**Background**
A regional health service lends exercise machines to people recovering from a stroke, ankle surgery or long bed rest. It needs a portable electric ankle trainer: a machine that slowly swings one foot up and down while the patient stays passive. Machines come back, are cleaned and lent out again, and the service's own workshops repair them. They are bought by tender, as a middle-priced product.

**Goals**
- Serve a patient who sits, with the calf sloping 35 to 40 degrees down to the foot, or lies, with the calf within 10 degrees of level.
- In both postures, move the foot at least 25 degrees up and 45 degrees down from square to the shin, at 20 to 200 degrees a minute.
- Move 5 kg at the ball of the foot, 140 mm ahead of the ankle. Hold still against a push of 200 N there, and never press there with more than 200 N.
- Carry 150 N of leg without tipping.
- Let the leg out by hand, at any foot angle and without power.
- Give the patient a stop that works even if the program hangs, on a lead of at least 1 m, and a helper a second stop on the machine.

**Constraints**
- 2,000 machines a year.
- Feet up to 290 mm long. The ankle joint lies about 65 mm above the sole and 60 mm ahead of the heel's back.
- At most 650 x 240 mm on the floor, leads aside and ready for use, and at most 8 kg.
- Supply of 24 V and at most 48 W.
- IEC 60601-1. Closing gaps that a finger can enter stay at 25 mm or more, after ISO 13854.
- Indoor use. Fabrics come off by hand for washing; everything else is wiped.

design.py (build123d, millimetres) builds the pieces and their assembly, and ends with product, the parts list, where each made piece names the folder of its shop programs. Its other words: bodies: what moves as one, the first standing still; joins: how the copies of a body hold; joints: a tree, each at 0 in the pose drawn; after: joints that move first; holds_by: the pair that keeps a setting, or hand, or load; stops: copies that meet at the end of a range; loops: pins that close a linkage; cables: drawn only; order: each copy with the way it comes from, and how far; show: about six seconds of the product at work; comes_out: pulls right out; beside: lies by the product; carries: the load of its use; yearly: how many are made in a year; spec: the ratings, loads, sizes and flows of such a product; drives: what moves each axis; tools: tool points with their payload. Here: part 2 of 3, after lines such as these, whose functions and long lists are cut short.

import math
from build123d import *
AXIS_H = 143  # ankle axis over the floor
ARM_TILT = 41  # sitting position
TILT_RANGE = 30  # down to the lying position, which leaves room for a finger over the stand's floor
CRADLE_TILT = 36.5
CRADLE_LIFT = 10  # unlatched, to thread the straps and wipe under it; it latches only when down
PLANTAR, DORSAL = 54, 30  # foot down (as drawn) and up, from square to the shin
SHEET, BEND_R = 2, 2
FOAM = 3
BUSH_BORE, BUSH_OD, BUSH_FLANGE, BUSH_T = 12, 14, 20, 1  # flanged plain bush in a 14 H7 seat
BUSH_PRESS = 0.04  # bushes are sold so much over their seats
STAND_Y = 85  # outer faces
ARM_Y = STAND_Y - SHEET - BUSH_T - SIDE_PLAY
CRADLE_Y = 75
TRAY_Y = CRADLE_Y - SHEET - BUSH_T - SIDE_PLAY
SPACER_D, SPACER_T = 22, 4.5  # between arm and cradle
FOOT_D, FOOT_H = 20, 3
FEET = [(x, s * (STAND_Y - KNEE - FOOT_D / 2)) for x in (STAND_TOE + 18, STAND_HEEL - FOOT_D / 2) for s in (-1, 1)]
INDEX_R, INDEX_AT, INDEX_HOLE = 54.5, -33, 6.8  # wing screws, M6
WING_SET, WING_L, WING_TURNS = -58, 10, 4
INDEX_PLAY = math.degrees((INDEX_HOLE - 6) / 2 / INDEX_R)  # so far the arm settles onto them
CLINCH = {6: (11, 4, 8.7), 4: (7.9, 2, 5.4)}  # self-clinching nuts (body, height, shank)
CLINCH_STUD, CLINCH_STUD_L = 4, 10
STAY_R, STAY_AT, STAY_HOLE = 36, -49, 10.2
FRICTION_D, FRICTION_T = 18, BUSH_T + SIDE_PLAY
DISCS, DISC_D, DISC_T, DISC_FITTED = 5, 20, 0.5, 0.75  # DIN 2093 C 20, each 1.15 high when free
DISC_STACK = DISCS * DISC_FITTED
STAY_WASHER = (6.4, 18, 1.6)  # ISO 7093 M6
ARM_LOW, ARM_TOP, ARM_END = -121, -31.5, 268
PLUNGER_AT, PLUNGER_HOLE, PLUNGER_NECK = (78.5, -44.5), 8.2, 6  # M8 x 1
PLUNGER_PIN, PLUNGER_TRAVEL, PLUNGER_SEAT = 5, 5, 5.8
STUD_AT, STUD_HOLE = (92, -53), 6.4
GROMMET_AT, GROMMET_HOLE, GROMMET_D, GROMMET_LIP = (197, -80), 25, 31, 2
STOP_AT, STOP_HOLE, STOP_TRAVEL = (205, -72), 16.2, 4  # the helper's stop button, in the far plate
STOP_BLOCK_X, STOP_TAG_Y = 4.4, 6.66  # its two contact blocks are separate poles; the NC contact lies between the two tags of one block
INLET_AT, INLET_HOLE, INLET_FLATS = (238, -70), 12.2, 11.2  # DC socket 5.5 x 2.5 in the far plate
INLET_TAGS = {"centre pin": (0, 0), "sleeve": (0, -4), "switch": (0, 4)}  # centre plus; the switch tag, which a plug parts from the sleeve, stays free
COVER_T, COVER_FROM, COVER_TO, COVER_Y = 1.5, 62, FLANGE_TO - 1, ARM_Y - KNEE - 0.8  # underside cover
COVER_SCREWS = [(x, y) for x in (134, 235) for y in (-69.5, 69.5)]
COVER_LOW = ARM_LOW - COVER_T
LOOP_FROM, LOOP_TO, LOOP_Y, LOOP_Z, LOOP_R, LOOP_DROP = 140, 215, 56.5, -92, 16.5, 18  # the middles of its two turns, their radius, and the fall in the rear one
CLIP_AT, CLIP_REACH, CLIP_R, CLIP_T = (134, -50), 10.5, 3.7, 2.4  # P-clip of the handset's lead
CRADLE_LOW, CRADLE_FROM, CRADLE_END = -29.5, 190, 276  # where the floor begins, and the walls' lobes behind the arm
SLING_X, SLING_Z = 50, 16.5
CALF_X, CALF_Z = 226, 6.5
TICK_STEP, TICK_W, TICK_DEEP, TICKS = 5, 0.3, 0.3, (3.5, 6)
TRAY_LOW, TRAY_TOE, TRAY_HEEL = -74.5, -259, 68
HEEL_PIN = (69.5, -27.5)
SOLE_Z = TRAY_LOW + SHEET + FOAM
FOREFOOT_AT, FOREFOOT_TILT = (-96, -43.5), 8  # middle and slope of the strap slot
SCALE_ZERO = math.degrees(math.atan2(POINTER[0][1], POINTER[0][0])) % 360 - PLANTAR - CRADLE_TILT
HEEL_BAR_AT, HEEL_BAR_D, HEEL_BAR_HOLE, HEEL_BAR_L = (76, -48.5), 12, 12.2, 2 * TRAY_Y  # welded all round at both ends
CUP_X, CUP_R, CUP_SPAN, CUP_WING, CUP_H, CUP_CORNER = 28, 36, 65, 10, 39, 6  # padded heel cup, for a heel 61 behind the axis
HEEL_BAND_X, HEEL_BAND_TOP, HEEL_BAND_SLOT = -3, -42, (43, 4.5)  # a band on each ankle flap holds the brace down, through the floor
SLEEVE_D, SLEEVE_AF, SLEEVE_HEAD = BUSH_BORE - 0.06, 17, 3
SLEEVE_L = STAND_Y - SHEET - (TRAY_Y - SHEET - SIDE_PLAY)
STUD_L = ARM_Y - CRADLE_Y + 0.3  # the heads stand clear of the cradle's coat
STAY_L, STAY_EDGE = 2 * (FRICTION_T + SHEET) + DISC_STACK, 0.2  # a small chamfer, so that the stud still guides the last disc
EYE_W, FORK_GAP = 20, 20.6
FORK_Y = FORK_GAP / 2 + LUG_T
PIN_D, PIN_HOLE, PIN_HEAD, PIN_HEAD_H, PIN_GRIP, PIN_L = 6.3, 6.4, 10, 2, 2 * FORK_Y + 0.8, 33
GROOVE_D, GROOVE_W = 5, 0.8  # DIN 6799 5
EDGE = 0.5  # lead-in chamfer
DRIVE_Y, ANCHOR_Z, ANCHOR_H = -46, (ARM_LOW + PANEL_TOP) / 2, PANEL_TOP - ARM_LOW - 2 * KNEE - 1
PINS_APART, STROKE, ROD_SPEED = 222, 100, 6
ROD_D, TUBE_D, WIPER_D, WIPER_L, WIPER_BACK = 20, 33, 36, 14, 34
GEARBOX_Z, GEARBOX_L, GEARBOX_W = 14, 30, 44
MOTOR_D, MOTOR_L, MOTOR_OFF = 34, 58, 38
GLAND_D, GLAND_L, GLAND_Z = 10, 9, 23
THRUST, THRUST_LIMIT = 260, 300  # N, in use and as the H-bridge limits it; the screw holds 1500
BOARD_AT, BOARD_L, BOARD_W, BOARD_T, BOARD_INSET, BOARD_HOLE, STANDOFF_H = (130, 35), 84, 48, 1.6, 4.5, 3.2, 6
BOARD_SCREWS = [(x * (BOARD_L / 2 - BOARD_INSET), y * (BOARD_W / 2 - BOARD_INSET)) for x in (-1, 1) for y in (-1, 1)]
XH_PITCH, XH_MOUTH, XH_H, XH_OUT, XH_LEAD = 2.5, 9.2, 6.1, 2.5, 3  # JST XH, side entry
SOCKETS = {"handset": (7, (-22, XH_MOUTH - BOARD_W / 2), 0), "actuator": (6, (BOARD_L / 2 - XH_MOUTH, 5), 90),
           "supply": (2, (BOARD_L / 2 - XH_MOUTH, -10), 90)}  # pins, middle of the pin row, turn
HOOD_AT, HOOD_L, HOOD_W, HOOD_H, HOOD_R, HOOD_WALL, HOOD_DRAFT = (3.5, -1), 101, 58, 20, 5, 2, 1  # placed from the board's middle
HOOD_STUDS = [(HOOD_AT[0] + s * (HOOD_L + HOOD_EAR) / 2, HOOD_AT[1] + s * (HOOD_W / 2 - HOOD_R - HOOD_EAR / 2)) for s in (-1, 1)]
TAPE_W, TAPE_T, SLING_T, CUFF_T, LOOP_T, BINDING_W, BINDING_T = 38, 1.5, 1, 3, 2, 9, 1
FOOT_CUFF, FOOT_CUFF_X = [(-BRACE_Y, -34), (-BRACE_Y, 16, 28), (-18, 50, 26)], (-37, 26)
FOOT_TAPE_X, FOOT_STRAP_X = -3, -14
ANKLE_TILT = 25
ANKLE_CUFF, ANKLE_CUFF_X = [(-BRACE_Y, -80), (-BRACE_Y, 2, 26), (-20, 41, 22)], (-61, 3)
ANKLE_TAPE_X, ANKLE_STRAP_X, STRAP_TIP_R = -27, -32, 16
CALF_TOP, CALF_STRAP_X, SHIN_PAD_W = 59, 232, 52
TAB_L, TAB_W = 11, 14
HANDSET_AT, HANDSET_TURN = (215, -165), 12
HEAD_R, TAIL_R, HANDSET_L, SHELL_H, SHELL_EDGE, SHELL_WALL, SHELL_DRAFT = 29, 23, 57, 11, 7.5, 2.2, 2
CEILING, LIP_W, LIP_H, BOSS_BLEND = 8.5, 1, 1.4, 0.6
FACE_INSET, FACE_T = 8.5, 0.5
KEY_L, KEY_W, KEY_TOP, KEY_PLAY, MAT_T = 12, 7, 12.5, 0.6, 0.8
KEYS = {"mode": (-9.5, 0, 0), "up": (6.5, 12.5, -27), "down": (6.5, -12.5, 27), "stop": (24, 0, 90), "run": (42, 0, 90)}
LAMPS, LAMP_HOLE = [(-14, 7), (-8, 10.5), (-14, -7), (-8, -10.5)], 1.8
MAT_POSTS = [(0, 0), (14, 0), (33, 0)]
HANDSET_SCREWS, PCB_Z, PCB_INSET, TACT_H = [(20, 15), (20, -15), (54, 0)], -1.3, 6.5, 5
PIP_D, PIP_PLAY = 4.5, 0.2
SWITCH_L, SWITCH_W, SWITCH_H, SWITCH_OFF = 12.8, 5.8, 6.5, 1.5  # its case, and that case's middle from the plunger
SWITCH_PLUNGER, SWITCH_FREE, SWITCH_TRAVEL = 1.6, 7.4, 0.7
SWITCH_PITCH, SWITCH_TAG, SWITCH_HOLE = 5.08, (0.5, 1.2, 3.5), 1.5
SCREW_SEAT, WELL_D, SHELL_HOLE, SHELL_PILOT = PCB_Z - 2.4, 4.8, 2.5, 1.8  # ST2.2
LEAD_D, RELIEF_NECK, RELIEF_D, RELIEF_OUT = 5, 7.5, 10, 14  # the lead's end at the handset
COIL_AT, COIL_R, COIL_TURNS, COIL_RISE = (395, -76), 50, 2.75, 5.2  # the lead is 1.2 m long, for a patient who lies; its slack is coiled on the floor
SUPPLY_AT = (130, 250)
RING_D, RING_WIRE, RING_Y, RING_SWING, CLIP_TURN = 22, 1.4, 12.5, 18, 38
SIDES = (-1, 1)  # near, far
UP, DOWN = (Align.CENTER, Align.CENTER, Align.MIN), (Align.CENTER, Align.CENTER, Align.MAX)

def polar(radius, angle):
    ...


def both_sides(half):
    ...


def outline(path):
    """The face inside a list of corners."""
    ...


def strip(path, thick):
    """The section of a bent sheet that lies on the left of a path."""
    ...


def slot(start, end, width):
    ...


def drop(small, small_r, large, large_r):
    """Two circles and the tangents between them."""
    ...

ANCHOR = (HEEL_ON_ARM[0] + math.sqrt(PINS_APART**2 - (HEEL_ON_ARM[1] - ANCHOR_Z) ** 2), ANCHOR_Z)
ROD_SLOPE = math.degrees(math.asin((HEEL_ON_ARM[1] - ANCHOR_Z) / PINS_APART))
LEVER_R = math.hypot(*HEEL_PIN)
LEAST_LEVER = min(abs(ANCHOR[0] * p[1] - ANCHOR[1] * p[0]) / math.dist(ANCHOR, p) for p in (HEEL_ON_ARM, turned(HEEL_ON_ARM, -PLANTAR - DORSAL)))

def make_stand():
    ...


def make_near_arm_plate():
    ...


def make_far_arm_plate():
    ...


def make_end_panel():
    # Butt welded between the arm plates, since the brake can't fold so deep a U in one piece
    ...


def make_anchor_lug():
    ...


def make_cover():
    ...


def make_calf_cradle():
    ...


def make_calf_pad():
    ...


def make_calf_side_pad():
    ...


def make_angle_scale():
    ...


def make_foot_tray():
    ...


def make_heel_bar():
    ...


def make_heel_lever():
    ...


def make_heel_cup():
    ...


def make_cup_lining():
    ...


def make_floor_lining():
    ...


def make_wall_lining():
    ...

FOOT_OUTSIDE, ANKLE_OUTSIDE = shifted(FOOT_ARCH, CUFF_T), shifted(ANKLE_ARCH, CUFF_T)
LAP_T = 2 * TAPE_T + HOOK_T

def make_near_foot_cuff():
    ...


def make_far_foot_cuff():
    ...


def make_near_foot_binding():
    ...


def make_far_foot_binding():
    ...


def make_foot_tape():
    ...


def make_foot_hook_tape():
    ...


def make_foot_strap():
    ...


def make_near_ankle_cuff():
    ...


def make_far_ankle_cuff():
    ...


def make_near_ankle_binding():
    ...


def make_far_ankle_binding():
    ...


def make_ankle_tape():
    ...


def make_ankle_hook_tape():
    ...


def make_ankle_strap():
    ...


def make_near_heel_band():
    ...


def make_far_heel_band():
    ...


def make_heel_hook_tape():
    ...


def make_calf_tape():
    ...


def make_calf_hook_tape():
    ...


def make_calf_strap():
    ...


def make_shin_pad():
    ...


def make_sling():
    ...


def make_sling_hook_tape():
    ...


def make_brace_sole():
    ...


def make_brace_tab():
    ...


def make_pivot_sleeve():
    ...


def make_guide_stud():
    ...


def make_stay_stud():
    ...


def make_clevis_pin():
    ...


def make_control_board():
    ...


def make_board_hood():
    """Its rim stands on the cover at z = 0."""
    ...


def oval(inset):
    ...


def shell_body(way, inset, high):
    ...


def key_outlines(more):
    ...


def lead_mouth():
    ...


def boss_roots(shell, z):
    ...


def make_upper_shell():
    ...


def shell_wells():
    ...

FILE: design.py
def make_lower_shell():
    with BuildPart() as shell:
        add(shell_body(-1, 0, SHELL_H))
        extrude(oval(SHELL_WALL - LIP_W), LIP_H, taper=SHELL_DRAFT)
        extrude(oval(SHELL_WALL), LIP_H, mode=Mode.SUBTRACT)
        add(shell_body(-1, SHELL_WALL, SHELL_H - SHELL_WALL), mode=Mode.SUBTRACT)
        with Locations([(*at, PCB_Z) for at in HANDSET_SCREWS]):
            Cone(4.1, 3.8, SHELL_H - 1 + PCB_Z, align=DOWN)
        with Locations((-4, 0, PCB_Z)):
            Cone(1.3, 1.1, SHELL_H - 1 + PCB_Z, align=DOWN)  # post under the front keys
        fillet(boss_roots(shell, SHELL_WALL - SHELL_H), BOSS_BLEND)
        with Locations(HANDSET_SCREWS):
            Hole(SHELL_HOLE / 2)
        add([shell_wells(), lead_mouth()], mode=Mode.SUBTRACT)
        with Locations((HANDSET_L + TAIL_R, 0)):
            Box(10, RELIEF_NECK, LIP_H, align=UP, mode=Mode.SUBTRACT)
    return shell.part


def make_face_plate():
    with BuildPart() as plate:
        with BuildSketch():
            add(oval(FACE_INSET + 0.2))
            add(key_outlines(KEY_PLAY), mode=Mode.SUBTRACT)
            with Locations(LAMPS):
                Circle(LAMP_HOLE / 2, mode=Mode.SUBTRACT)
        extrude(amount=FACE_T)
    return plate.part


def make_keypad():
    mat, board = CEILING - MAT_T, PCB_Z + BOARD_T
    with BuildPart() as keypad:
        extrude(Plane.XY.offset(mat) * key_outlines(0), KEY_TOP - mat)
        fillet(keypad.edges().group_by(Axis.Z)[-1], 1)
        with BuildSketch(Plane.XY.offset(mat)):
            add([key_outlines(3.6), slot(KEYS["mode"][:2], KEYS["run"][:2], 9), slot(KEYS["up"][:2], KEYS["down"][:2], 8)])
        extrude(amount=MAT_T)
        with Locations([(*at, mat) for at in MAT_POSTS]):
            Cone(1.3, 1.5, mat - board, align=DOWN)
        with Locations([(x, y, mat) for name, (x, y, _) in KEYS.items() if name != "stop"]):
            Cone(PIP_D / 2 - 0.2, PIP_D / 2, mat - board - TACT_H - PIP_PLAY, align=DOWN)
        with Locations((*KEYS["stop"][:2], board + SWITCH_FREE + PIP_PLAY)):
            Cylinder(SWITCH_PLUNGER, MAT_T, align=DOWN, mode=Mode.SUBTRACT)  # seat for the microswitch's plunger
    return keypad.part


SWITCH_AT = tuple(Vector(KEYS["stop"][:2]) + Vector(polar(SWITCH_OFF, KEYS["stop"][2])))[:2]


def handset_board_outline():
    return drop((HANDSET_L - 4, 0), TAIL_R - PCB_INSET, (0, 0), HEAD_R - PCB_INSET)


def make_handset_board():
    with BuildPart() as board:
        with BuildSketch():
            add(handset_board_outline())
            with Locations(HANDSET_SCREWS):
                Circle(2.7 / 2, mode=Mode.SUBTRACT)
            with Locations(Location(SWITCH_AT, KEYS["stop"][2])), GridLocations(SWITCH_PITCH, 0, 3, 1):
                Circle(SWITCH_HOLE / 2, mode=Mode.SUBTRACT)
        extrude(amount=BOARD_T)
    return board.part


# ================================================================ bought parts, to their catalogue sizes
def turned_part(profile):
    with BuildPart() as part:
        with BuildSketch(Plane.XZ):
            add(outline(profile))
        revolve(axis=Axis.Z)
    return part.part


def make_ring(bore, outside, thick):
    return turned_part([(bore / 2, 0), (outside / 2, 0), (outside / 2, thick), (bore / 2, thick)])


def shank(d, length):
    return [(0, -length), (0.4 * d, -length), (d / 2, 0.1 * d - length), (d / 2, 0)]


def make_button_screw(d, length):
    """ISO 7380."""
    head, high, key = {4: (7.6, 2.2, 2.5), 6: (10.5, 3.3, 4), 8: (14, 4.4, 5)}[d]
    with BuildPart() as screw:
        with BuildSketch(Plane.XZ):
            with BuildLine():
                Polyline((0.35 * d, high), (0, high), *shank(d, length), (head / 2, 0), (head / 2, 0.15 * high))
                RadiusArc((head / 2, 0.15 * high), (0.35 * d, high), -0.5 * head)
            make_face()
        revolve(axis=Axis.Z)
        with BuildSketch(Plane.XY.offset(high)):
            RegularPolygon(key / 2, 6, major_radius=False)
        extrude(amount=-0.6 * high, mode=Mode.SUBTRACT)
    return screw.part


def make_pan_screw(d, length, head, high, pointed=True):
    """ISO 7049, or ISO 7045 without the point."""
    stem = [(0, -length), (0.1 * d, -length), (d / 2, 0.8 * d - length), (d / 2, 0)] if pointed else shank(d, length)
    with BuildPart() as screw:
        add(turned_part([*stem, (head / 2, 0), (head / 2, high, 0.5 * high), (0, high)]))
        with BuildSketch(Plane.XY.offset(high)):
            Rectangle(0.55 * head, 0.14 * head)
            Rectangle(0.14 * head, 0.55 * head)
        extrude(amount=-0.6 * high, mode=Mode.SUBTRACT)
    return screw.part


def make_hex_nut(d, across, high):
    with BuildPart() as nut:
        with BuildSketch():
            RegularPolygon(across / 2, 6, major_radius=False)
            Circle(d / 2, mode=Mode.SUBTRACT)
        extrude(amount=high)
    return nut.part


def make_clinch_nut(d):
    body, high, neck = CLINCH[d]
    return turned_part([(d / 2, -0.9), (neck / 2, -0.9), (neck / 2, 0), (body / 2, 0), (body / 2, high), (d / 2, high)])


def make_clinch_stud():
    return turned_part([(0, 0), (CLINCH_STUD / 2, 0), (CLINCH_STUD / 2, CLINCH_STUD_L - EDGE), (CLINCH_STUD / 2 - EDGE, CLINCH_STUD_L), (0, CLINCH_STUD_L)])


def make_e_clip():
    with BuildPart() as clip:
        with BuildSketch():
            Circle(5.5)
            Circle(GROOVE_D / 2, mode=Mode.SUBTRACT)
            Rectangle(6, 4.1, align=(Align.MIN, Align.CENTER), mode=Mode.SUBTRACT)
        extrude(amount=0.7)
    return clip.part


def make_wing_screw():
    """DIN 316 M6 x 10."""
    with BuildPart() as screw:
        add(turned_part([*shank(6, WING_L), (6.5, 0), (5.5, 8), (0, 8)]))
        for side in (-1, 1):
            extrude(Plane.XZ * drop((side * 3.5, 4.2), 2.6, (side * 11, 11.5), 5.5), 1.4, both=True)
    return screw.part


def make_flanged_bush():
    bore, seat = BUSH_BORE / 2 + 0.02, (BUSH_OD + BUSH_PRESS) / 2
    return turned_part([(bore, -SHEET), (seat - 0.3, -SHEET), (seat, EDGE - SHEET), (seat, 0), (BUSH_FLANGE / 2, 0), (BUSH_FLANGE / 2, BUSH_T), (bore, BUSH_T)])


def make_rubber_foot():
    return turned_part([(0, 0), (0, -FOOT_H), (8.4, -FOOT_H, 1), (FOOT_D / 2, 0)])


def make_grommet():
    """Its skin is slit crosswise for the lead."""
    rim, groove, bore = GROMMET_D / 2, GROMMET_HOLE / 2, 9.5
    with BuildPart() as grommet:
        add(turned_part([(LEAD_D / 2, 0.8), (LEAD_D / 2, 0), (bore, 0), (bore, -SHEET - GROMMET_LIP), (rim, -SHEET - GROMMET_LIP, 0.8), (rim, -SHEET), (groove, -SHEET),
                         (groove, 0), (rim, 0), (rim, GROMMET_LIP, 1.4), (bore + 1.5, GROMMET_LIP, 1), (bore + 0.5, 0.8)]))
        with BuildSketch():
            Rectangle(2 * bore - 2, 0.4, rotation=20)
            Rectangle(2 * bore - 2, 0.4, rotation=110)
        extrude(amount=1, mode=Mode.SUBTRACT)
    return grommet.part


def make_plunger_body():
    bore = PLUNGER_PIN / 2 + 0.03
    with BuildPart() as body:
        add(make_hex_nut(2 * bore, 10, 4))
        add(turned_part([(bore, -PLUNGER_NECK), (4, -PLUNGER_NECK), (4, 8, 1.2), (bore, 8)]))
    return body.part


def make_plunger_pin():
    tip, radius, head = -PLUNGER_NECK - PLUNGER_TRAVEL, PLUNGER_PIN / 2, 2.8
    with BuildPart() as pin:
        add(turned_part([(0, tip), (radius - EDGE, tip), (radius, tip + EDGE), (radius, 8.1), (head, 8.1), (head, RING_Y + 2.5, 1.5), (0, RING_Y + 2.5)]))
        with Locations((0, 0, RING_Y)):
            Cylinder(1.25, 3 * head, rotation=(0, 90, 0), mode=Mode.SUBTRACT)
    return pin.part


def make_pull_ring():
    with BuildPart() as ring:
        Torus((RING_D - RING_WIRE) / 2, RING_WIRE / 2)
    return ring.part


def make_binder_clip():
    """The jaws meet on the x axis; the back lies toward -y."""
    with BuildPart() as clip:
        extrude(Plane.YZ * strip([(0, 0.05), (-11.5, 4, 1), (-11.5, -4, 1), (0, -0.05)][::-1], 0.3), 8.5, both=True)
        with BuildSketch(Plane.YZ):
            with Locations((-0.3, 1.1), (-0.3, -1.1)):
                Circle(0.9)  # rolled lips
        extrude(amount=8.5, both=True)
        with GridLocations(6, 0, 2, 1):
            Box(1.4, 3.6, 6, mode=Mode.SUBTRACT)
    return clip.part


def make_binder_handle():
    with BuildPart() as handle:
        with BuildLine() as wire:
            FilletPolyline(*both_sides([(-3, 0), (-3, -9), (-2, -15), (-4.8, -22.5)]), radius=1.8)
        with BuildSketch(Plane((-3, 0, 0), z_dir=(0, -1, 0))):
            Circle(0.45)
        sweep(path=wire.line)
    return handle.part


def make_actuator_housing():
    front, nose = GEARBOX_Z + GEARBOX_L, PINS_APART - WIPER_BACK
    with BuildPart() as housing:
        with BuildSketch(Plane.XY.offset(GEARBOX_Z)):
            add(slot((0, 0), (0, MOTOR_OFF), GEARBOX_W))
        extrude(amount=GEARBOX_L)
        fillet(housing.edges().filter_by(Axis.Z, reverse=True), 2.5)
        with BuildSketch(Plane.XY.offset(GEARBOX_Z + 0.6 * GEARBOX_L)):
            add(slot((0, 0), (0, MOTOR_OFF), GEARBOX_W + 1))
            add(slot((0, 0), (0, MOTOR_OFF), GEARBOX_W - 2), mode=Mode.SUBTRACT)
        extrude(amount=0.6, mode=Mode.SUBTRACT)  # gearbox joint
        Box(EYE_W, EYE_W, GEARBOX_Z, align=UP)
        Cylinder(EYE_W / 2, EYE_W, rotation=(90, 0, 0))
        Cylinder(PIN_HOLE / 2, EYE_W, rotation=(90, 0, 0), mode=Mode.SUBTRACT)
        with Locations((0, MOTOR_OFF, GLAND_Z)):
            Cylinder(GLAND_D / 2, GEARBOX_W / 2 + GLAND_L, rotation=(-90, 0, 0), align=UP)
        with Locations((0, 0, nose)):
            Cylinder(TUBE_D / 2, nose - front, align=DOWN)
            Cylinder(WIPER_D / 2, WIPER_L, align=DOWN)
            Cylinder(ROD_D / 2 + 0.15, nose - front + 2, align=DOWN, mode=Mode.SUBTRACT)
    return housing.part


def make_actuator_motor():
    with BuildPart() as motor:
        with Locations((0, MOTOR_OFF, GEARBOX_Z + GEARBOX_L)):
            Cylinder(MOTOR_D / 2, MOTOR_L, align=UP)
        fillet(motor.edges().group_by(Axis.Z)[-1], 3)
    return motor.part


def make_actuator_rod():
    tip = PINS_APART + ROD_D / 2
    with BuildPart() as rod:
        with Locations((0, 0, tip)):
            Cylinder(ROD_D / 2, tip - GEARBOX_Z - GEARBOX_L, align=DOWN)
        chamfer(rod.edges().group_by(Axis.Z)[-1], 2)
        with Locations((0, 0, PINS_APART)):
            Cylinder(PIN_HOLE / 2, 2 * ROD_D, rotation=(90, 0, 0), mode=Mode.SUBTRACT)
    return rod.part


def make_disc_spring():
    """As fitted."""
    return turned_part([(DISC_D / 2, 0), (DISC_D / 2, DISC_T), (STAY_HOLE / 2, DISC_FITTED), (STAY_HOLE / 2, DISC_FITTED - DISC_T)])


def make_xh_socket(pins):
    """The pin row lies on the x axis, the mouth toward -y."""
    wide = (pins - 1) * XH_PITCH + 4.9
    with BuildPart() as socket:
        with Locations((0, -XH_MOUTH)):
            Box(wide, 7, XH_H, align=(Align.CENTER, Align.MIN, Align.MIN))
        with Locations((0, -XH_MOUTH, 0.8)):
            Box(wide - 1.5, 5.2, 4.3, align=(Align.CENTER, Align.MIN, Align.MIN), mode=Mode.SUBTRACT)
            Box(1.4, 5.2, XH_H, align=(Align.CENTER, Align.MIN, Align.MIN), mode=Mode.SUBTRACT)  # keyway
        with GridLocations(XH_PITCH, 0, pins, 1):
            Box(0.64, 0.64, 3.3, align=UP)
            with Locations((0, -1, 3)):
                Box(0.64, 2.6, 0.64)
    return socket.part


def make_xh_plug(pins):
    with BuildPart() as plug:
        with Locations((0, -XH_MOUTH - XH_OUT, 0.8)):
            Box((pins - 1) * XH_PITCH + 3.46, 5.2 + XH_OUT, 4.3, align=(Align.CENTER, Align.MIN, Align.MIN))
            Box(1.2, 5.2 + XH_OUT, 5.1, align=(Align.CENTER, Align.MIN, Align.MIN))  # key
    return plug.part


def make_stop_switch_case():
    """Stands on z = 0 with its plunger on the z axis; along x its tags are COM, NO and NC."""
    with BuildPart() as case:
        with Locations((SWITCH_OFF, 0)):
            Box(SWITCH_L, SWITCH_W, SWITCH_H, align=UP)
            chamfer(case.edges().filter_by(Axis.Y), 0.4)
            with GridLocations(SWITCH_PITCH, 0, 3, 1):
                Box(*SWITCH_TAG, align=DOWN)
        with Locations((0, 0, SWITCH_H)):
            Hole(SWITCH_PLUNGER / 2 + 0.05, 1.2 + SWITCH_TRAVEL)
    return case.part


def make_stop_switch_plunger():
    return turned_part([(0, SWITCH_H - 1.2), (SWITCH_PLUNGER / 2, SWITCH_H - 1.2), (SWITCH_PLUNGER / 2, SWITCH_FREE, 0.3), (0, SWITCH_FREE)])


def make_p_clip():
    """The lead runs along x."""
    with BuildPart() as clip:
        with BuildSketch(Plane.YZ):
            with Locations((0, CLIP_R)):
                Circle(CLIP_R)
            Rectangle(CLIP_REACH + 5, CLIP_T, align=Align.MIN)
            with Locations((0, CLIP_R)):
                Circle(LEAD_D / 2, mode=Mode.SUBTRACT)
        extrude(amount=5, both=True)
        with Locations((0, CLIP_REACH)):
            Hole(2.2)
    return clip.part


def make_stop_body():
    with BuildPart() as body:
        add(turned_part([(0, -9.5), (8, -9.5), (8, 0), (10, 0), (10, 5, 1.2), (6.7, 5), (6.7, 0), (0, 0)]))
    return body.part


def make_stop_head():
    return turned_part([(0, 4.2), (6.55, 4.2), (6.55, 13), (15, 13, 1.5), (15, 27, 7), (0, 27)])


def make_stop_nut():
    with BuildPart() as nut:
        with BuildSketch(Plane.XY.offset(-SHEET)):
            Circle(10)
            Circle(8, mode=Mode.SUBTRACT)
            with PolarLocations(10, 12):
                Circle(1, mode=Mode.SUBTRACT)
        extrude(amount=-4)
    return nut.part


def make_stop_contacts():
    with BuildPart() as contacts:
        with Locations((0, 0, -9.5)):
            Box(20, 20, 6, align=DOWN)
            fillet(contacts.edges().filter_by(Axis.Z), 2)
            with GridLocations(2 * STOP_BLOCK_X, 0, 2, 1):
                Box(8.5, 17.8, 18.5, align=DOWN)
        with Locations((0, 0, -28)), GridLocations(2 * STOP_BLOCK_X, 2 * STOP_TAG_Y, 2, 2):
            Box(2.8, 0.5, 6, align=DOWN)
    return contacts.part


def make_inlet_body():
    with BuildPart() as body:
        Cylinder(6, 14, align=DOWN)
        Box(12, 11, 28, mode=Mode.INTERSECT)  # two flats keep it from turning
        Cylinder(6.9, 2, align=UP)
        chamfer(body.edges().group_by(Axis.Z)[-1], 0.5)
        with Locations((0, 0, 2)):
            Cylinder(3.15, 10, align=DOWN, mode=Mode.SUBTRACT)
    return body.part


def make_inlet_contacts():
    with BuildPart() as contacts:
        with Locations((0, 0, -8)):
            Cylinder(1.225, 9, align=UP)
        fillet(contacts.edges().group_by(Axis.Z)[-1], 0.735)
        with Locations([(*at, -14) for at in INLET_TAGS.values()]):
            Box(2.2, 0.4, 4.5, align=DOWN)
            with Locations((0, 0, -2.925)):
                Cylinder(0.616, 2, rotation=(90, 0, 0), mode=Mode.SUBTRACT)  # wire eye
    return contacts.part


def make_inlet_nut():
    with BuildPart() as nut:
        with BuildSketch(Plane.XY.offset(-SHEET)):
            RegularPolygon(7, 6, major_radius=False, rotation=30)
            Circle(6.02, mode=Mode.SUBTRACT)
        extrude(amount=-4.3)
    return nut.part


def make_dc_plug():
    return turned_part([(1.225, -7.5), (2.75, -7.5), (2.75, 2), (5, 2, 0.8), (5, 20, 2), (2.6, 26), (0, 26), (0, 1.5), (1.225, 1.5)])


def make_supply():
    """Lies on its side; the mains pins point to +y, the lead leaves at +x."""
    with BuildPart() as supply:
        Box(88, 37, 52, align=UP)
        fillet(supply.edges(), 4)
        with BuildSketch(Plane.XZ.offset(-18.5)):
            with Locations((-8, 26)):
                SlotOverall(35, 13.6, rotation=90)
        extrude(amount=-17)
        with Locations([(-8, 45, 26 + z) for z in (-9.3, 9.3)]):
            Cylinder(2, 19, rotation=(90, 0, 0))
        with Locations((49, 0, 26)):
            Cone(3.8, 2.8, 10, rotation=(0, 90, 0))
    return supply.part


def make_bend_relief():
    """Moulded on the lead; z = 0 is the outside of the handset's tail."""
    inside, bore = -SHELL_WALL - 0.7, LEAD_D / 2
    return turned_part([(bore, inside - 2), (RELIEF_D / 2, inside - 2), (RELIEF_D / 2, inside), (RELIEF_NECK / 2, inside), (RELIEF_NECK / 2, 0.05), (RELIEF_D / 2, 0.05),
                        (bore + 0.9, RELIEF_OUT), (bore, RELIEF_OUT)])


# ================================================================ places
AXLE = Pos(0, 0, AXIS_H)
ARM = AXLE * Rot(0, -ARM_TILT, 0)
CRADLE = AXLE * Rot(0, -CRADLE_TILT, 0)
FOREFOOT = AXLE * Pos(FOREFOOT_AT[0], 0, FOREFOOT_AT[1]) * Rot(0, -FOREFOOT_TILT, 0)
INSTEP = AXLE * Rot(0, -ANKLE_TILT, 0)
DRIVE = ARM * Pos(ANCHOR[0], DRIVE_Y, ANCHOR[1]) * Rot(0, ROD_SLOPE - 90, 0)
COVER = ARM * Pos(0, 0, COVER_LOW)
BOARD = COVER * Pos(*BOARD_AT, STANDOFF_H)
HOOD = COVER * Pos(*BOARD_AT, COVER_T)
HANDSET = Pos(*HANDSET_AT, SHELL_H) * Rot(0, 0, HANDSET_TURN)
STOP_KEY = HANDSET * Pos(*KEYS["stop"][:2], PCB_Z + BOARD_T) * Rot(0, 0, KEYS["stop"][2])
SUPPLY = Pos(*SUPPLY_AT)
FLIP = Rot(180, 0, 0)


def outward(link, at, y):
    """On a side plate, z pointing away from the middle of the machine."""
    return link * Pos(at[0], y, at[1]) * Rot(-math.copysign(90, y), 0, 0)


def upright(link, y, at=(0, 0)):
    """For a flat piece that is drawn in a link's x and z, and is thick from y toward the near side."""
    return link * Pos(at[0], y, at[1]) * Rot(90, 0, 0)


def socket_place(name):
    _, at, turn = SOCKETS[name]
    return BOARD * Pos(*at, BOARD_T) * Rot(0, 0, turn)


WINGS = [outward(AXLE, polar(INDEX_R, INDEX_AT), s * STAND_Y) for s in SIDES]
STAY = outward(AXLE, polar(STAY_R, STAY_AT), STAND_Y + DISC_STACK)  # the stud's end
STAY_HEAD = STAY * Pos(0, 0, -STAY_L)
DISC_PLACES = [STAY * Pos(0, 0, (k + k % 2) * DISC_FITTED - DISC_STACK) * Rot(180 * k, 0, 0) for k in range(DISCS)]  # rim to rim, and bore to bore
PLUNGER = outward(ARM, PLUNGER_AT, -ARM_Y)
PIN_EYE = PLUNGER * Rot(0, 0, RING_SWING - ARM_TILT)
RING = PIN_EYE * Pos(0, -(RING_D - RING_WIRE) / 2 - 0.15, RING_Y)
BINDER = RING * Rot(0, 0, CLIP_TURN - RING_SWING) * Pos(0, 0.45, 0)
STOP = outward(ARM, STOP_AT, ARM_Y)
INLET = outward(ARM, INLET_AT, ARM_Y)
FORK = (DRIVE_Y - FORK_GAP / 2, DRIVE_Y + FORK_Y)
PINS = [upright(ARM, FORK[1], ANCHOR), upright(AXLE, FORK[1], HEEL_PIN)]
E_CLIPS = [place * Pos(0, 0, PIN_GRIP + 0.05) * Rot(0, 0, turn) for place, turn in zip(PINS, (68, -90))]  # each mouth faces away from the pliers
STUDS = [outward(ARM, STUD_AT, s * (ARM_Y - SHEET - STUD_L)) for s in SIDES]
STUD_SCREWS = [*[outward(ARM, STUD_AT, s * ARM_Y) for s in SIDES], STAY * Pos(0, 0, STAY_WASHER[2])]
TABS = [FOREFOOT * Pos(FOOT_STRAP_X + (TAPE_W + TAB_L) / 2, 0, FOOT_OUTSIDE[2][1] + LAP_T),
        INSTEP * Pos(ANKLE_STRAP_X - TAPE_W / 2 - 1, 0, ANKLE_OUTSIDE[2][1]), INSTEP * Pos(ANKLE_STRAP_X + (TAPE_W + TAB_L) / 2, 0, ANKLE_OUTSIDE[2][1] + LOOP_T)]

if __name__ == "__main__":
    foot, bush, spacer = make_rubber_foot(), make_flanged_bush(), make_ring(BUSH_BORE + 0.2, SPACER_D, SPACER_T)
    sleeve, stud, pin, e_clip, wing_screw = make_pivot_sleeve(), make_guide_stud(), make_clevis_pin(), make_e_clip(), make_wing_screw()
    lug, lever, scale_plate, wall_lining, side_pad = make_anchor_lug(), make_heel_lever(), make_angle_scale(), make_wall_lining(), make_calf_side_pad()
    near_foot_binding, far_foot_binding, near_ankle_binding, far_ankle_binding = make_near_foot_binding(), make_far_foot_binding(), make_near_ankle_binding(), make_far_ankle_binding()
    ankle_tape, brace_tab, sling_hook_tape = make_ankle_tape(), make_brace_tab(), make_sling_hook_tape()
    m4_screw, m6_screw, m8_screw, m4_clinch, m6_clinch = make_button_screw(4, 6), make_button_screw(6, 10), make_button_screw(8, 12), make_clinch_nut(4), make_clinch_nut(6)
    shell_screw, board_screw = make_pan_screw(2.2, 9.5, 4.2, 1.8), make_pan_screw(3, 6, 5.6, 2.4, pointed=False)
    standoff, handle, m4_stud, m4_nut = make_ring(3, 4.2, STANDOFF_H), make_binder_handle(), make_clinch_stud(), make_hex_nut(4, 7, 5)
    friction_washer, disc_spring = make_ring(STAY_HOLE, FRICTION_D, FRICTION_T), make_disc_spring()
    clip_stud = COVER * Pos(CLIP_AT[0], CLIP_AT[1] + CLIP_REACH)
    assembly = Compound(children=[
        AXLE * make_stand(),  # Stand-1
        *[Pos(*at, FOOT_H) * foot for at in FEET],  # Rubber foot
        *[place * m6_clinch for place in WINGS],  # Wing screw nut
        *[place * Pos(0, 0, CLINCH[6][1]) * Rot(0, 0, WING_SET) * wing_screw for place in WINGS],  # Wing screw
        *[outward(AXLE, (0, 0), s * (STAND_Y - SHEET - SLEEVE_L)) * sleeve for s in SIDES],  # Pivot sleeve
        *[outward(AXLE, (0, 0), s * STAND_Y) * m8_screw for s in SIDES],  # Pivot screw
        *[outward(AXLE, (0, 0), s * (CRADLE_Y + 0.15)) * spacer for s in SIDES],  # Pivot spacer
        ARM * make_near_arm_plate(),  # Near arm plate-1
        ARM * make_far_arm_plate(),  # Far arm plate-1
        ARM * make_end_panel(),  # End panel-1
        *[upright(ARM, y, ANCHOR) * lug for y in FORK],  # Anchor lug
        *[outward(link, (0, 0), s * y) * bush for link, y in ((ARM, ARM_Y), (AXLE, TRAY_Y)) for s in SIDES],  # Pivot bush
        *[place * stud for place in STUDS],  # Guide stud
        *[place * m6_screw for place in STUD_SCREWS],  # Stud screw
        STAY_HEAD * make_stay_stud(),  # Stay stud-1
        *[STAY_HEAD * Pos(0, 0, z) * friction_washer for z in (0, FRICTION_T + SHEET)],  # Friction washer
        *[place * disc_spring for place in DISC_PLACES],  # Disc spring
        STAY * make_ring(*STAY_WASHER),  # Stay washer-1
        PLUNGER * make_plunger_body(),  # Plunger body-1
        PIN_EYE * make_plunger_pin(),  # Plunger pin-1
        PLUNGER * Pos(0, 0, -PLUNGER_NECK) * make_hex_nut(8, 13, PLUNGER_NECK - SHEET),  # Plunger nut-1
        RING * make_pull_ring(),  # Pull ring-1
        BINDER * make_binder_clip(),  # Binder clip-1
        *[BINDER * Rot(0, turn, 0) * Pos(0, -0.3, 1.1) * Rot(-19, 0, 0) * handle for turn in (0, 180)],  # Binder clip handle
        outward(ARM, GROMMET_AT, -ARM_Y) * make_grommet(),  # Grommet-1
        STOP * make_stop_body(),  # Stop button body-1
        STOP * make_stop_head(),  # Stop button head-1
        STOP * make_stop_nut(),  # Stop button nut-1
        STOP * make_stop_contacts(),  # Stop button contacts-1
        INLET * make_inlet_body(),  # DC socket-1
        INLET * make_inlet_contacts(),  # DC socket contacts-1
        INLET * make_inlet_nut(),  # DC socket nut-1
        INLET * make_dc_plug(),  # DC plug-1
        SUPPLY * make_supply(),  # Power supply-1
        COVER * make_cover(),  # Cover-1
        *[ARM * Pos(*at, ARM_LOW + SHEET) * m4_clinch for at in COVER_SCREWS],  # Cover nut
        *[COVER * Pos(*at) * FLIP * m4_screw for at in COVER_SCREWS],  # Cover screw
        *[BOARD * Pos(*at, -STANDOFF_H) * standoff for at in BOARD_SCREWS],  # Standoff
        BOARD * make_control_board(),  # Control board-1
        *[BOARD * Pos(*at, BOARD_T) * board_screw for at in BOARD_SCREWS],  # Board screw
        socket_place("handset") * make_xh_socket(7),  # Seven-way socket-1
        socket_place("handset") * make_xh_plug(7),  # Seven-way plug-1
        socket_place("actuator") * make_xh_socket(6),  # Six-way socket-1
        socket_place("actuator") * make_xh_plug(6),  # Six-way plug-1
        socket_place("supply") * make_xh_socket(2),  # Two-way socket-1
        socket_place("supply") * make_xh_plug(2),  # Two-way plug-1
        HOOD * make_board_hood(),  # Board hood-1
        *[HOOD * Pos(*at, -COVER_T) * m4_stud for at in HOOD_STUDS],  # Hood stud
        *[HOOD * Pos(*at, HOOD_WALL) * m4_nut for at in HOOD_STUDS],  # Hood nut
        clip_stud * m4_stud,  # Clip stud-1
        COVER * Pos(*CLIP_AT, COVER_T) * make_p_clip(),  # Lead clip-1
        clip_stud * Pos(0, 0, COVER_T + CLIP_T) * m4_nut,  # Clip nut-1
        DRIVE * make_actuator_housing(),  # Actuator housing-1
        DRIVE * make_actuator_motor(),  # Actuator motor-1
        DRIVE * make_actuator_rod(),  # Actuator rod-1
        *[place * pin for place in PINS],  # Clevis pin
        *[place * e_clip for place in E_CLIPS],  # E-clip
        CRADLE * make_calf_cradle(),  # Calf cradle-1
        CRADLE * Pos(0, 0, CRADLE_LOW + SHEET) * make_calf_pad(),  # Calf pad-1

        *[upright(CRADLE, y) * side_pad for y in (SHEET + FOAM - CRADLE_Y, CRADLE_Y - SHEET)],  # Calf side pad
        *[outward(CRADLE, (0, 0), s * CRADLE_Y) * Rot(0, 0, -s * (SCALE_ZERO + TICK_STEP)) * scale_plate for s in SIDES],  # Angle scale
        CRADLE * Pos(SLING_X, 0) * make_sling(),  # Sling-1
        *[CRADLE * Pos(SLING_X, 0) * Rot(0, 0, turn) * sling_hook_tape for turn in (0, 180)],  # Sling hook tape
        CRADLE * Pos(CALF_X, 0) * make_calf_tape(),  # Calf tape-1
        CRADLE * Pos(CALF_X, 0) * make_calf_hook_tape(),  # Calf hook tape-1
        CRADLE * Pos(CALF_X, 0) * make_shin_pad(),  # Shin pad-1
        CRADLE * Pos(CALF_STRAP_X, 0) * make_calf_strap(),  # Calf strap-1
        AXLE * make_foot_tray(),  # Foot tray-1
        upright(AXLE, 0, HEEL_BAR_AT) * make_heel_bar(),  # Heel bar-1
        *[upright(AXLE, y) * lever for y in FORK],  # Heel lever
        AXLE * Pos(CUP_X, 0, TRAY_LOW + SHEET) * make_heel_cup(),  # Heel cup-1
        AXLE * Pos(CUP_X, 0, SOLE_Z) * make_cup_lining(),  # Cup lining-1
        AXLE * Pos(0, 0, TRAY_LOW + SHEET) * make_floor_lining(),  # Floor lining-1
        *[upright(AXLE, y) * wall_lining for y in (SHEET + FOAM - TRAY_Y, TRAY_Y - SHEET)],  # Wall lining
        AXLE * Pos(0, 0, SOLE_Z) * make_brace_sole(),  # Brace sole-1
        FOREFOOT * Pos(sum(FOOT_CUFF_X) / 2, 0) * make_near_foot_cuff(),  # Near foot cuff-1
        FOREFOOT * Pos(sum(FOOT_CUFF_X) / 2, 0) * make_far_foot_cuff(),  # Far foot cuff-1
        *[FOREFOOT * Pos(x - s * BINDING_W / 2, 0) * near_foot_binding for x, s in zip(FOOT_CUFF_X, SIDES)],  # Near foot binding
        *[FOREFOOT * Pos(x - s * BINDING_W / 2, 0) * far_foot_binding for x, s in zip(FOOT_CUFF_X, SIDES)],  # Far foot binding
        FOREFOOT * Pos(FOOT_TAPE_X, 0) * make_foot_tape(),  # Foot tape-1
        FOREFOOT * Pos(FOOT_TAPE_X, 0) * make_foot_hook_tape(),  # Foot hook tape-1
        FOREFOOT * Pos(FOOT_STRAP_X, 0) * make_foot_strap(),  # Foot strap-1
        INSTEP * Pos(sum(ANKLE_CUFF_X) / 2, 0) * make_near_ankle_cuff(),  # Near ankle cuff-1
        INSTEP * Pos(sum(ANKLE_CUFF_X) / 2, 0) * make_far_ankle_cuff(),  # Far ankle cuff-1
        *[INSTEP * Pos(x - s * BINDING_W / 2, 0) * near_ankle_binding for x, s in zip(ANKLE_CUFF_X, SIDES)],  # Near ankle binding
        *[INSTEP * Pos(x - s * BINDING_W / 2, 0) * far_ankle_binding for x, s in zip(ANKLE_CUFF_X, SIDES)],  # Far ankle binding
        *[INSTEP * Pos(ANKLE_TAPE_X, 0) * Rot(0, 0, turn) * ankle_tape for turn in (0, 180)],  # Ankle tape
        INSTEP * Pos(ANKLE_STRAP_X, 0) * make_ankle_hook_tape(),  # Ankle hook tape-1
        INSTEP * Pos(ANKLE_STRAP_X, 0) * make_ankle_strap(),  # Ankle strap-1
        AXLE * Pos(HEEL_BAND_X, 0) * make_near_heel_band(),  # Near heel band-1
        AXLE * Pos(HEEL_BAND_X, 0) * make_far_heel_band(),  # Far heel band-1
        AXLE * Pos(HEEL_BAND_X, 0) * make_heel_hook_tape(),  # Heel hook tape-1
        *[place * brace_tab for place in TABS],  # Brace tab
        HANDSET * make_lower_shell(),  # Lower shell-1
        HANDSET * make_upper_shell(),  # Upper shell-1
        HANDSET * Pos(0, 0, SHELL_H - FACE_T) * make_face_plate(),  # Face plate-1
        HANDSET * make_keypad(),  # Keypad-1
        HANDSET * Pos(0, 0, PCB_Z) * make_handset_board(),  # Handset board-1
        STOP_KEY * make_stop_switch_case(),  # Stop switch case-1
        STOP_KEY * make_stop_switch_plunger(),  # Stop switch plunger-1
        *[HANDSET * Pos(*at, SCREW_SEAT) * FLIP * shell_screw for at in HANDSET_SCREWS],  # Shell screw
        HANDSET * Pos(HANDSET_L + TAIL_R, 0) * Rot(0, 90, 0) * make_bend_relief(),  # Bend relief-1
    ])


# ================================================================ product
def point(place, *at):
    return [round(v, 3) for v in (place * Pos(*at)).position]


def way(place, *along):
    return [round(v, 6) for v in ((place * Pos(*along)).position - place.position).normalized()]


def copies(name, count, first=1):
    return [f"{name}-{k}" for k in range(first, first + count)]


def one(*names):
    return [f"{name}-1" for name in names]


def made(name, material, finish, **more):
    return {name: {"folder": name.lower().replace(" ", "_"), "material": material, "finish": finish, **more}}


def bought(name, what, finish=None, material=None, grams=None, **more):
    return {name: {key: value for key, value in {"bought": what, "finish": finish, "material": material, "grams": grams, **more}.items() if value is not None}}


def thread(male, d, pitch, start, end):
    return {"male": male, "d": d, "pitch": pitch, "from": [0, 0, start], "to": [0, 0, end]}


def put(names, place=None, along=None, travel=30, **more):
    return {"put": [names] if isinstance(names, str) else names, **({"from": way(place, *along), "travel": travel} if place else {}), **more}


def steer(names, place, *moves):
    """Comes in by several straight moves, given from its place outward."""
    return {"put": names, "path": [[round(v, 3) for v in (place * Pos(*move)).position - place.position] for move in moves]}


def each_side(name, link, travel, inward=False, first=1):
    return [put(f"{name}-{first + k}", link, (0, -s if inward else s, 0), travel) for k, s in enumerate(SIDES)]


def scene(seconds, ankle, tilt, turns):
    return {"move": {"ankle": ankle, "tilt": tilt, "near wing screw": 360 * turns, "far wing screw": 360 * turns}, "seconds": seconds}


def cable(d, finish, *points):
    return {"d": d, "finish": finish, "through": [[body, point(place, *at), way(place, *along)] for body, place, at, along in points]}


def plug_end(name, across=0, back=0):
    return "arm", socket_place(name), (across, -XH_MOUTH - XH_OUT - back, XH_LEAD), Y


def service_loop(out=0, up=0):
    """Forward over the hood, back along the far plate, and down into the rear turn; a core lies so far outside and above the actuator's lead."""
    radius, z = LOOP_R + out, LOOP_Z + up
    return [("arm", ARM, at, along) for at, along in (
        ((LOOP_FROM + 2 * LOOP_R, LOOP_Y - radius, z), BACK_X), ((LOOP_FROM, LOOP_Y - radius, z), BACK_X), ((LOOP_FROM - radius, LOOP_Y, z), Y), ((LOOP_FROM, LOOP_Y + radius, z), X),
        ((LOOP_TO, LOOP_Y + radius, z - LOOP_DROP / 3), (1, 0, -0.2)), ((LOOP_TO + radius, LOOP_Y, z - 2 * LOOP_DROP / 3), (0, -1, -0.25)))]


def floor_coil():
    """The slack of the handset's lead, clockwise from the side that faces the machine, by quarter turns."""
    return [("stand", Pos(*COIL_AT) * Rot(0, 0, -90 * k), (-COIL_R, 0, LEAD_D / 2 + COIL_RISE * k / 4), Y) for k in range(round(4 * COIL_TURNS) + 1)]


WHITE, BLUE, GREY, DARK_GREY, ELASTIC = "#dfe0e8 paint", "#0c8fe8 plastic", "#8e919e fabric", "#767d86 fabric", "#e9e9ef fabric"
STEEL, PLAIN_STEEL, FREE_STEEL = "steel DC01", "mild steel S235", "free-cutting steel 11SMnPb30"
ACTUATOR_NAME = "electric linear actuator 24 V, 1500 N, 6 mm/s, stroke 100, pins 222 apart, IP54, with end switches and Hall sensor, eyes turned 90 degrees"
STOP_NAME = "emergency stop button 16 mm, 30 mm head, twist release, 1 NC"
INLET_NAME = "DC barrel socket, panel 5.5 x 2.5, M12, 24 V 5 A"
SWITCH_NAME = "subminiature microswitch Omron D2F-01F, 12.8 x 6.5 x 5.8, changeover, gold contacts, 0.1 A 30 V, PCB"
PLUNGER_NAME = "index plunger M8x1 for a pull ring, pin 5, travel 5"
X, Y, Z, BACK_X, BACK_Y, BACK_Z = (1, 0, 0), (0, 1, 0), (0, 0, 1), (-1, 0, 0), (0, -1, 0), (0, 0, -1)
WORLD = Pos()
FLAPS, BINDINGS = ([f"{side} {place} {kind}" for place in ("foot", "ankle") for side in ("Near", "Far")] for kind in ("cuff", "binding"))
HEEL_BANDS = ["Near heel band", "Far heel band"]

PIECES = [
    *[made(name, STEEL, WHITE) for name in ("Stand", "Near arm plate", "Far arm plate", "End panel", "Cover", "Calf cradle", "Foot tray", "Heel cup")],
    *[made(name, PLAIN_STEEL, WHITE) for name in ("Anchor lug", "Heel lever", "Heel bar")],
    *[made(name, "foam", BLUE) for name in ("Calf pad", "Calf side pad", "Floor lining", "Wall lining", "Cup lining")],
    *[made(name, "fabric", DARK_GREY) for name in ("Brace sole", *FLAPS, *BINDINGS, "Shin pad", "Sling", "Sling hook tape")],
    *[made(name, "fabric", GREY) for name in ("Foot tape", "Ankle tape", "Calf tape", *HEEL_BANDS, "Foot hook tape", "Ankle hook tape", "Calf hook tape", "Heel hook tape")],
    *[made(name, "fabric", ELASTIC) for name in ("Foot strap", "Ankle strap", "Calf strap", "Brace tab")],
    made("Angle scale", "acrylic", "#0a78e0 plastic"),
    made("Pivot sleeve", FREE_STEEL, "zinc steel", threads=[thread(False, 8, 1.25, SLEEVE_L, -SLEEVE_HEAD)]),
    made("Guide stud", FREE_STEEL, "zinc steel", threads=[thread(False, 6, 1, STUD_L, -SLEEVE_HEAD)]),
    made("Stay stud", FREE_STEEL, "zinc steel", threads=[thread(False, 6, 1, STAY_L, -SLEEVE_HEAD)]),
    made("Clevis pin", FREE_STEEL, "zinc steel"),
    *[made(name, "FR4", "green plastic") for name in ("Control board", "Handset board")],
    *[made(name, "ABS", "#1d1e26 plastic") for name in ("Upper shell", "Lower shell", "Board hood")],
    made("Face plate", "PET", "#d2b978 plastic"),
    made("Keypad", "silicone", "black rubber"),
    bought("Actuator housing", ACTUATOR_NAME, "aluminium", "aluminium and zinc", 450),
    bought("Actuator motor", ACTUATOR_NAME, "black paint", "steel", 273),
    bought("Actuator rod", ACTUATOR_NAME, "chrome", "stainless steel", 277),
    bought("Rubber foot", "FOOT 20x3", "#6c6c88 rubber"),
    bought("Cover screw", "ISO7380 M4x6"),
    bought("Cover nut", "CLINCH M4"),
    bought("Wing screw nut", "CLINCH M6"),
    bought("Wing screw", "wing screw M6 x 10, DIN 316, zinc steel", "zinc steel", "steel", 13.1, threads=[thread(True, 6, 1, -WING_L, 0)]),
    bought("Pivot screw", "ISO7380 M8x12", "stainless steel"),
    bought("Stud screw", "ISO7380 M6x10", "stainless steel"),
    bought("Pivot spacer", "nylon spacer washer 12.2 x 22 x 4.5", "white plastic", "PA6", 1.4),
    bought("Pivot bush", "flanged plain bush 12 x 14 x 3, flange 20, plastic", "dark grey plastic", "filled pa6 with solid lubricant", 0.4),
    bought("Friction washer", "friction washer 10.2 x 18 x 1.2, moulded brake lining", "dark grey plastic", "phenolic friction lining", 0.4),
    bought("Disc spring", "disc spring DIN 2093 C, 20 x 10.2 x 0.5, 254 N", "blackened steel", "spring steel 51CrV4", 0.91, flexible=True),
    bought("Stay washer", "large or penny washer ISO7093 M6, 18 x 1.6, zinc steel", "zinc steel", "steel", 2.8),
    bought("Plunger body", PLUNGER_NAME, "stainless steel", "stainless steel", 4, threads=[thread(True, 8, 1, -PLUNGER_NECK, 0)]),
    bought("Plunger pin", PLUNGER_NAME, "stainless steel", "hardened stainless steel", 4),
    bought("Plunger nut", "ISO4035 M8x1"),
    bought("Pull ring", "split key ring 22, wire 1.4", "nickel", "spring steel", 0.8),
    bought("Binder clip", "binder clip 17 mm", "brass", "spring steel", 1.4),
    bought("Binder clip handle", "binder clip 17 mm", "nickel", "spring steel", 0.3, flexible=True),
    bought("Grommet", "rubber grommet, blind, for a 25 mm hole, 25 x 19, 2 mm panel", "black rubber", "rubber", 3.3, flexible=True),
    bought("Stop button body", STOP_NAME, "black plastic", "pa6", 5, threads=[thread(True, 16, 1, -9.5, -0.5)]),
    bought("Stop button head", STOP_NAME, "red plastic", "pa6", 6),
    bought("Stop button nut", STOP_NAME, "grey plastic", "pa6", 1.5, threads=[thread(False, 16, 1, -5.9, -2)]),
    bought("Stop button contacts", STOP_NAME, "grey plastic", "pa6", 5),
    bought("Stop switch case", SWITCH_NAME, "black plastic", "pbt", 0.5),
    bought("Stop switch plunger", SWITCH_NAME, "red plastic", "pbt", 0.01),
    bought("DC socket", INLET_NAME, "black plastic", "pa6, glass-filled", 2, threads=[thread(True, 12, 1, -14, 0)]),
    bought("DC socket contacts", INLET_NAME, "nickel", "brass, nickel-plated", 0.55),
    bought("DC socket nut", INLET_NAME, "nickel", "brass, nickel-plated", 2.1, threads=[thread(False, 12, 1, -6.3, -2.1)]),
    bought("DC plug", "DC barrel plug 5.5 x 2.5, moulded on the supply's lead", "black plastic", "pvc", 5),
    bought("Power supply", "plug-in medical power supply 230 V to 24 V, 2 A, 48 W, double insulated", "black plastic", "black plastic", 170),
    bought("Standoff", "STANDOFF M3x6"),
    bought("Board screw", "ISO7045 M3x6"),
    bought("Seven-way socket", "board socket JST XH, 7 pins, side entry, 3 A", "white plastic", "pa6", 1),
    bought("Seven-way plug", "keyed crimp plug JST XH, 7 pins, 3 A", "white plastic", "pa6", 0.7),
    bought("Six-way socket", "board socket JST XH, 6 pins, side entry, 3 A", "white plastic", "pa6", 0.9),
    bought("Six-way plug", "keyed crimp plug JST XH, 6 pins, 3 A", "white plastic", "pa6", 0.6),
    bought("Two-way socket", "board socket JST XH, 2 pins, side entry, 3 A", "white plastic", "pa6", 0.4),
    bought("Two-way plug", "keyed crimp plug JST XH, 2 pins, 3 A", "white plastic", "pa6", 0.3),
    *[bought(name, "STUD M4x10") for name in ("Clip stud", "Hood stud")],
    bought("Lead clip", "nylon P-clip 5 mm, 10 wide, M4, black", "black plastic", "pa6", 0.6, flexible=True),
    *[bought(name, "ISO10511 M4") for name in ("Clip nut", "Hood nut")],
    bought("Shell screw", "TAPPING 2.2x9.5"),
    bought("E-clip", "DIN6799 5"),
    bought("Bend relief", "cable bend relief for a 5 mm lead", "black rubber", "rubber", 1),
]

ARM_FITTINGS = one("Grommet", "Stop button body", "Stop button nut", "Stop button contacts", "DC socket", "DC socket contacts", "DC socket nut", "DC plug")
ACTUATOR = one("Actuator housing", "Actuator motor", "Actuator rod")
BOARD_SOCKETS, BOARD_PLUGS = (one(*[f"{ways}-way {half}" for ways in ("Seven", "Six", "Two")]) for half in ("socket", "plug"))
ELECTRICS = [*one("Cover", "Control board", "Board hood", "Clip stud", "Lead clip", "Clip nut"), *copies("Cover nut", 4), *copies("Cover screw", 4), *copies("Standoff", 4),
             *copies("Board screw", 4), *copies("Hood stud", 2), *copies("Hood nut", 2), *BOARD_SOCKETS, *BOARD_PLUGS]
BRACE = [*one("Brace sole", *FLAPS, "Ankle strap", "Ankle hook tape", *HEEL_BANDS, "Heel hook tape"), *[copy for binding in BINDINGS for copy in copies(binding, 2)],
         *copies("Ankle tape", 2), *copies("Brace tab", 3)]

product = {
    "name": "Electric ankle trainer",
    "yearly": 2000,
    "pieces": {name: entry for piece in PIECES for name, entry in piece.items()},
    "bodies": {
        "stand": ["Stand-1"],
        "near wing screw": ["Wing screw-1"],
        "far wing screw": ["Wing screw-2"],
        "arm": [*one("Near arm plate", "Far arm plate", "End panel", "Clevis pin", "E-clip", "Plunger body", "Plunger nut"), *copies("Anchor lug", 2), *copies("Pivot bush", 2),
                *copies("Guide stud", 2), *copies("Stud screw", 2), *ARM_FITTINGS, *ELECTRICS],
        "plunger": [*one("Plunger pin", "Pull ring", "Binder clip"), *copies("Binder clip handle", 2)],
        "stop button": ["Stop button head-1"],
        "stop key": ["Stop switch plunger-1"],
        "cradle": [*one("Calf cradle", "Calf pad", "Sling", "Calf tape", "Calf hook tape", "Shin pad", "Calf strap"), *copies("Sling hook tape", 2), *copies("Calf side pad", 2),
                   *copies("Angle scale", 2)],
        "tray": [*one("Foot tray", "Heel bar", "Heel cup", "Cup lining", "Floor lining", "Foot tape", "Foot hook tape", "Foot strap"), *copies("Heel lever", 2),
                 *copies("Wall lining", 2), *copies("Pivot bush", 2, 3), "Clevis pin-2", "E-clip-2", *BRACE],
        "actuator": ACTUATOR[:2],
        "rod": ["Actuator rod-1"],
    },
    "joins": [
        # TIG welds; those on the outside are ground flush before coating
        *[[plate, "End panel-1", "weld"] for plate in (*one("Near arm plate", "Far arm plate"), *copies("Anchor lug", 2))],
        *[[piece, "Foot tray-1", "weld"] for piece in (*one("Heel bar", "Heel cup"), *copies("Heel lever", 2))],
        *[[lever, "Heel bar-1", "weld"] for lever in copies("Heel lever", 2)],
        *[[nut, "Stand-1", "press"] for nut in copies("Wing screw nut", 2)],
        *[[nut, plate, "press"] for nut, plate in zip(copies("Cover nut", 4), 2 * one("Near arm plate", "Far arm plate"))],
        *[[bush, plate, "press"] for bush, plate in zip(copies("Pivot bush", 4), one("Near arm plate", "Far arm plate", "Foot tray", "Foot tray"))],
        *[[piece, "Cover-1", "press"] for piece in ("Clip stud-1", *copies("Hood stud", 2), *copies("Standoff", 4))],
        *[[f"{screw}-{k + 1}", f"{nut}-{k + 1}", "glue"] for screw, nut, count in (("Pivot screw", "Pivot sleeve", 2), ("Stud screw", "Guide stud", 2), ("Plunger body", "Plunger nut", 1))
          for k in range(count)],
        ["Stud screw-3", "Stay stud-1", "glue"],
        # self-adhesive feet, foam, scales and face plate
        *[[foot, "Stand-1", "glue"] for foot in copies("Rubber foot", 4)],
        *[[piece, "Calf cradle-1", "glue"] for piece in ("Calf pad-1", *copies("Calf side pad", 2), *copies("Angle scale", 2))],
        *[[piece, "Foot tray-1", "glue"] for piece in ("Floor lining-1", *copies("Wall lining", 2))],
        ["Cup lining-1", "Heel cup-1", "glue"],
        ["Face plate-1", "Upper shell-1", "glue"],
        # All seams are sewn on the bench: brace, sling, foot tape and calf tape each come off whole, to be washed.
        # Each hook tape is sewn under the outer end of its closure; its grip on the loop face beneath, which peels off by hand, is no join here
        *[[piece, f"{flap}-1", "sew"] for flap, binding in zip(FLAPS, BINDINGS) for piece in ("Brace sole-1", *copies(binding, 2))],
        *[[piece, "Near ankle cuff-1", "sew"] for piece in ("Ankle tape-1", "Near heel band-1")],
        *[[piece, "Far ankle cuff-1", "sew"] for piece in ("Ankle tape-2", "Far heel band-1", "Brace tab-2")],
        ["Heel hook tape-1", "Far heel band-1", "sew"],
        *[[piece, "Sling-1", "sew"] for piece in copies("Sling hook tape", 2)],
        *[[piece, "Foot tape-1", "sew"] for piece in one("Foot strap", "Foot hook tape", "Brace tab")],
        *[[piece, "Ankle tape-2", "sew"] for piece in ("Ankle hook tape-1", "Brace tab-3")],
        ["Ankle strap-1", "Ankle hook tape-1", "sew"],
        *[[piece, "Calf tape-1", "sew"] for piece in one("Calf strap", "Calf hook tape", "Shin pad")],
        # The tapes are threaded through the slots and right round the metal, and the sling's ends round the walls' bars. The near heel band goes
        # round under the floor, and the far one hooks onto it. All close by hook and loop.
        *[[band, "Foot tray-1", "tie"] for band in one("Foot tape", "Near heel band")],
        *[[band, "Calf cradle-1", "tie"] for band in one("Calf tape", "Sling")],
        *[["Pull ring-1", piece, "linked"] for piece in one("Plunger pin", "Binder clip")],
        *[[socket, "Control board-1", "solder"] for socket in BOARD_SOCKETS],
        ["Stop switch case-1", "Handset board-1", "solder"],
        # plugs hold by their sprung contacts, and pull out by hand
        *[[plug, socket, "press"] for plug, socket in zip(BOARD_PLUGS, BOARD_SOCKETS)],
        ["DC plug-1", "DC socket contacts-1", "press"],
    ],
    "joints": [
        {"name": "ankle", "type": "hinge", "on": "arm", "moves": "tray", "at": point(AXLE), "axis": Y, "range": [0, PLANTAR + DORSAL], "after": {"tilt": 0}},  # runs with the tilt locked
        {"name": "tilt", "type": "hinge", "on": "stand", "moves": "arm", "at": point(AXLE), "axis": Y, "range": [-INDEX_PLAY, TILT_RANGE],
         "after": {"near wing screw": 360 * WING_TURNS, "far wing screw": 360 * WING_TURNS}, "holds_by": ["Wing screw-1", "Near arm plate-1"]},
        *[{"name": name, "type": "screw", "on": "stand", "moves": name, "at": point(place), "axis": way(place, *Z), "pitch": 1, "range": [0, 360 * (WING_L + 1)], "comes_out": True}
          for name, place in zip(("near wing screw", "far wing screw"), WINGS)],
        {"name": "plunger", "type": "slide", "on": "arm", "moves": "plunger", "at": point(PLUNGER), "axis": BACK_Y, "range": [0, PLUNGER_TRAVEL]},
        {"name": "cradle", "type": "hinge", "on": "arm", "moves": "cradle", "at": point(AXLE), "axis": BACK_Y, "range": [0, CRADLE_LIFT],
         "after": {"plunger": PLUNGER_TRAVEL}, "holds_by": ["Plunger pin-1", "Calf cradle-1"]},
        {"name": "actuator swing", "type": "hinge", "on": "arm", "moves": "actuator", "at": point(DRIVE), "axis": Y},
        {"name": "stroke", "type": "slide", "on": "actuator", "moves": "rod", "at": point(DRIVE), "axis": way(DRIVE, *Z), "range": [0, STROKE]},
        {"name": "stop button", "type": "slide", "on": "arm", "moves": "stop button", "at": point(STOP), "axis": BACK_Y, "range": [0, STOP_TRAVEL]},
        {"name": "stop key", "type": "slide", "on": "stand", "moves": "stop key", "at": point(STOP_KEY, 0, 0, SWITCH_FREE), "axis": BACK_Z, "range": [0, SWITCH_TRAVEL]},
    ],
    "loops": [{"between": ["rod", "tray"], "at": point(DRIVE, 0, 0, PINS_APART), "axis": Y}],
    "stops": [*[{"joint": "cradle", "at": at, "between": ["Calf cradle-1", "Guide stud-1"]} for at in (0, CRADLE_LIFT)],
              *[{"joint": "tilt", "at": at, "between": ["Far arm plate-1", "Stay stud-1"]} for at in (-INDEX_PLAY, TILT_RANGE)]],
    # torques at the least lever arm, speed at the greatest
    "drives": [{"joint": "ankle", "by": one("Actuator housing", "Actuator rod"), "rated": round(THRUST * LEAST_LEVER / 1000, 1), "peak": round(THRUST_LIMIT * LEAST_LEVER / 1000, 1),
                "speed": round(math.degrees(ROD_SPEED / LEVER_R), 1), "brake": False}],
    "tools": [{"on": "Foot tray-1", "at": point(AXLE, -140, 0, SOLE_Z), "payload_kg": 5}],
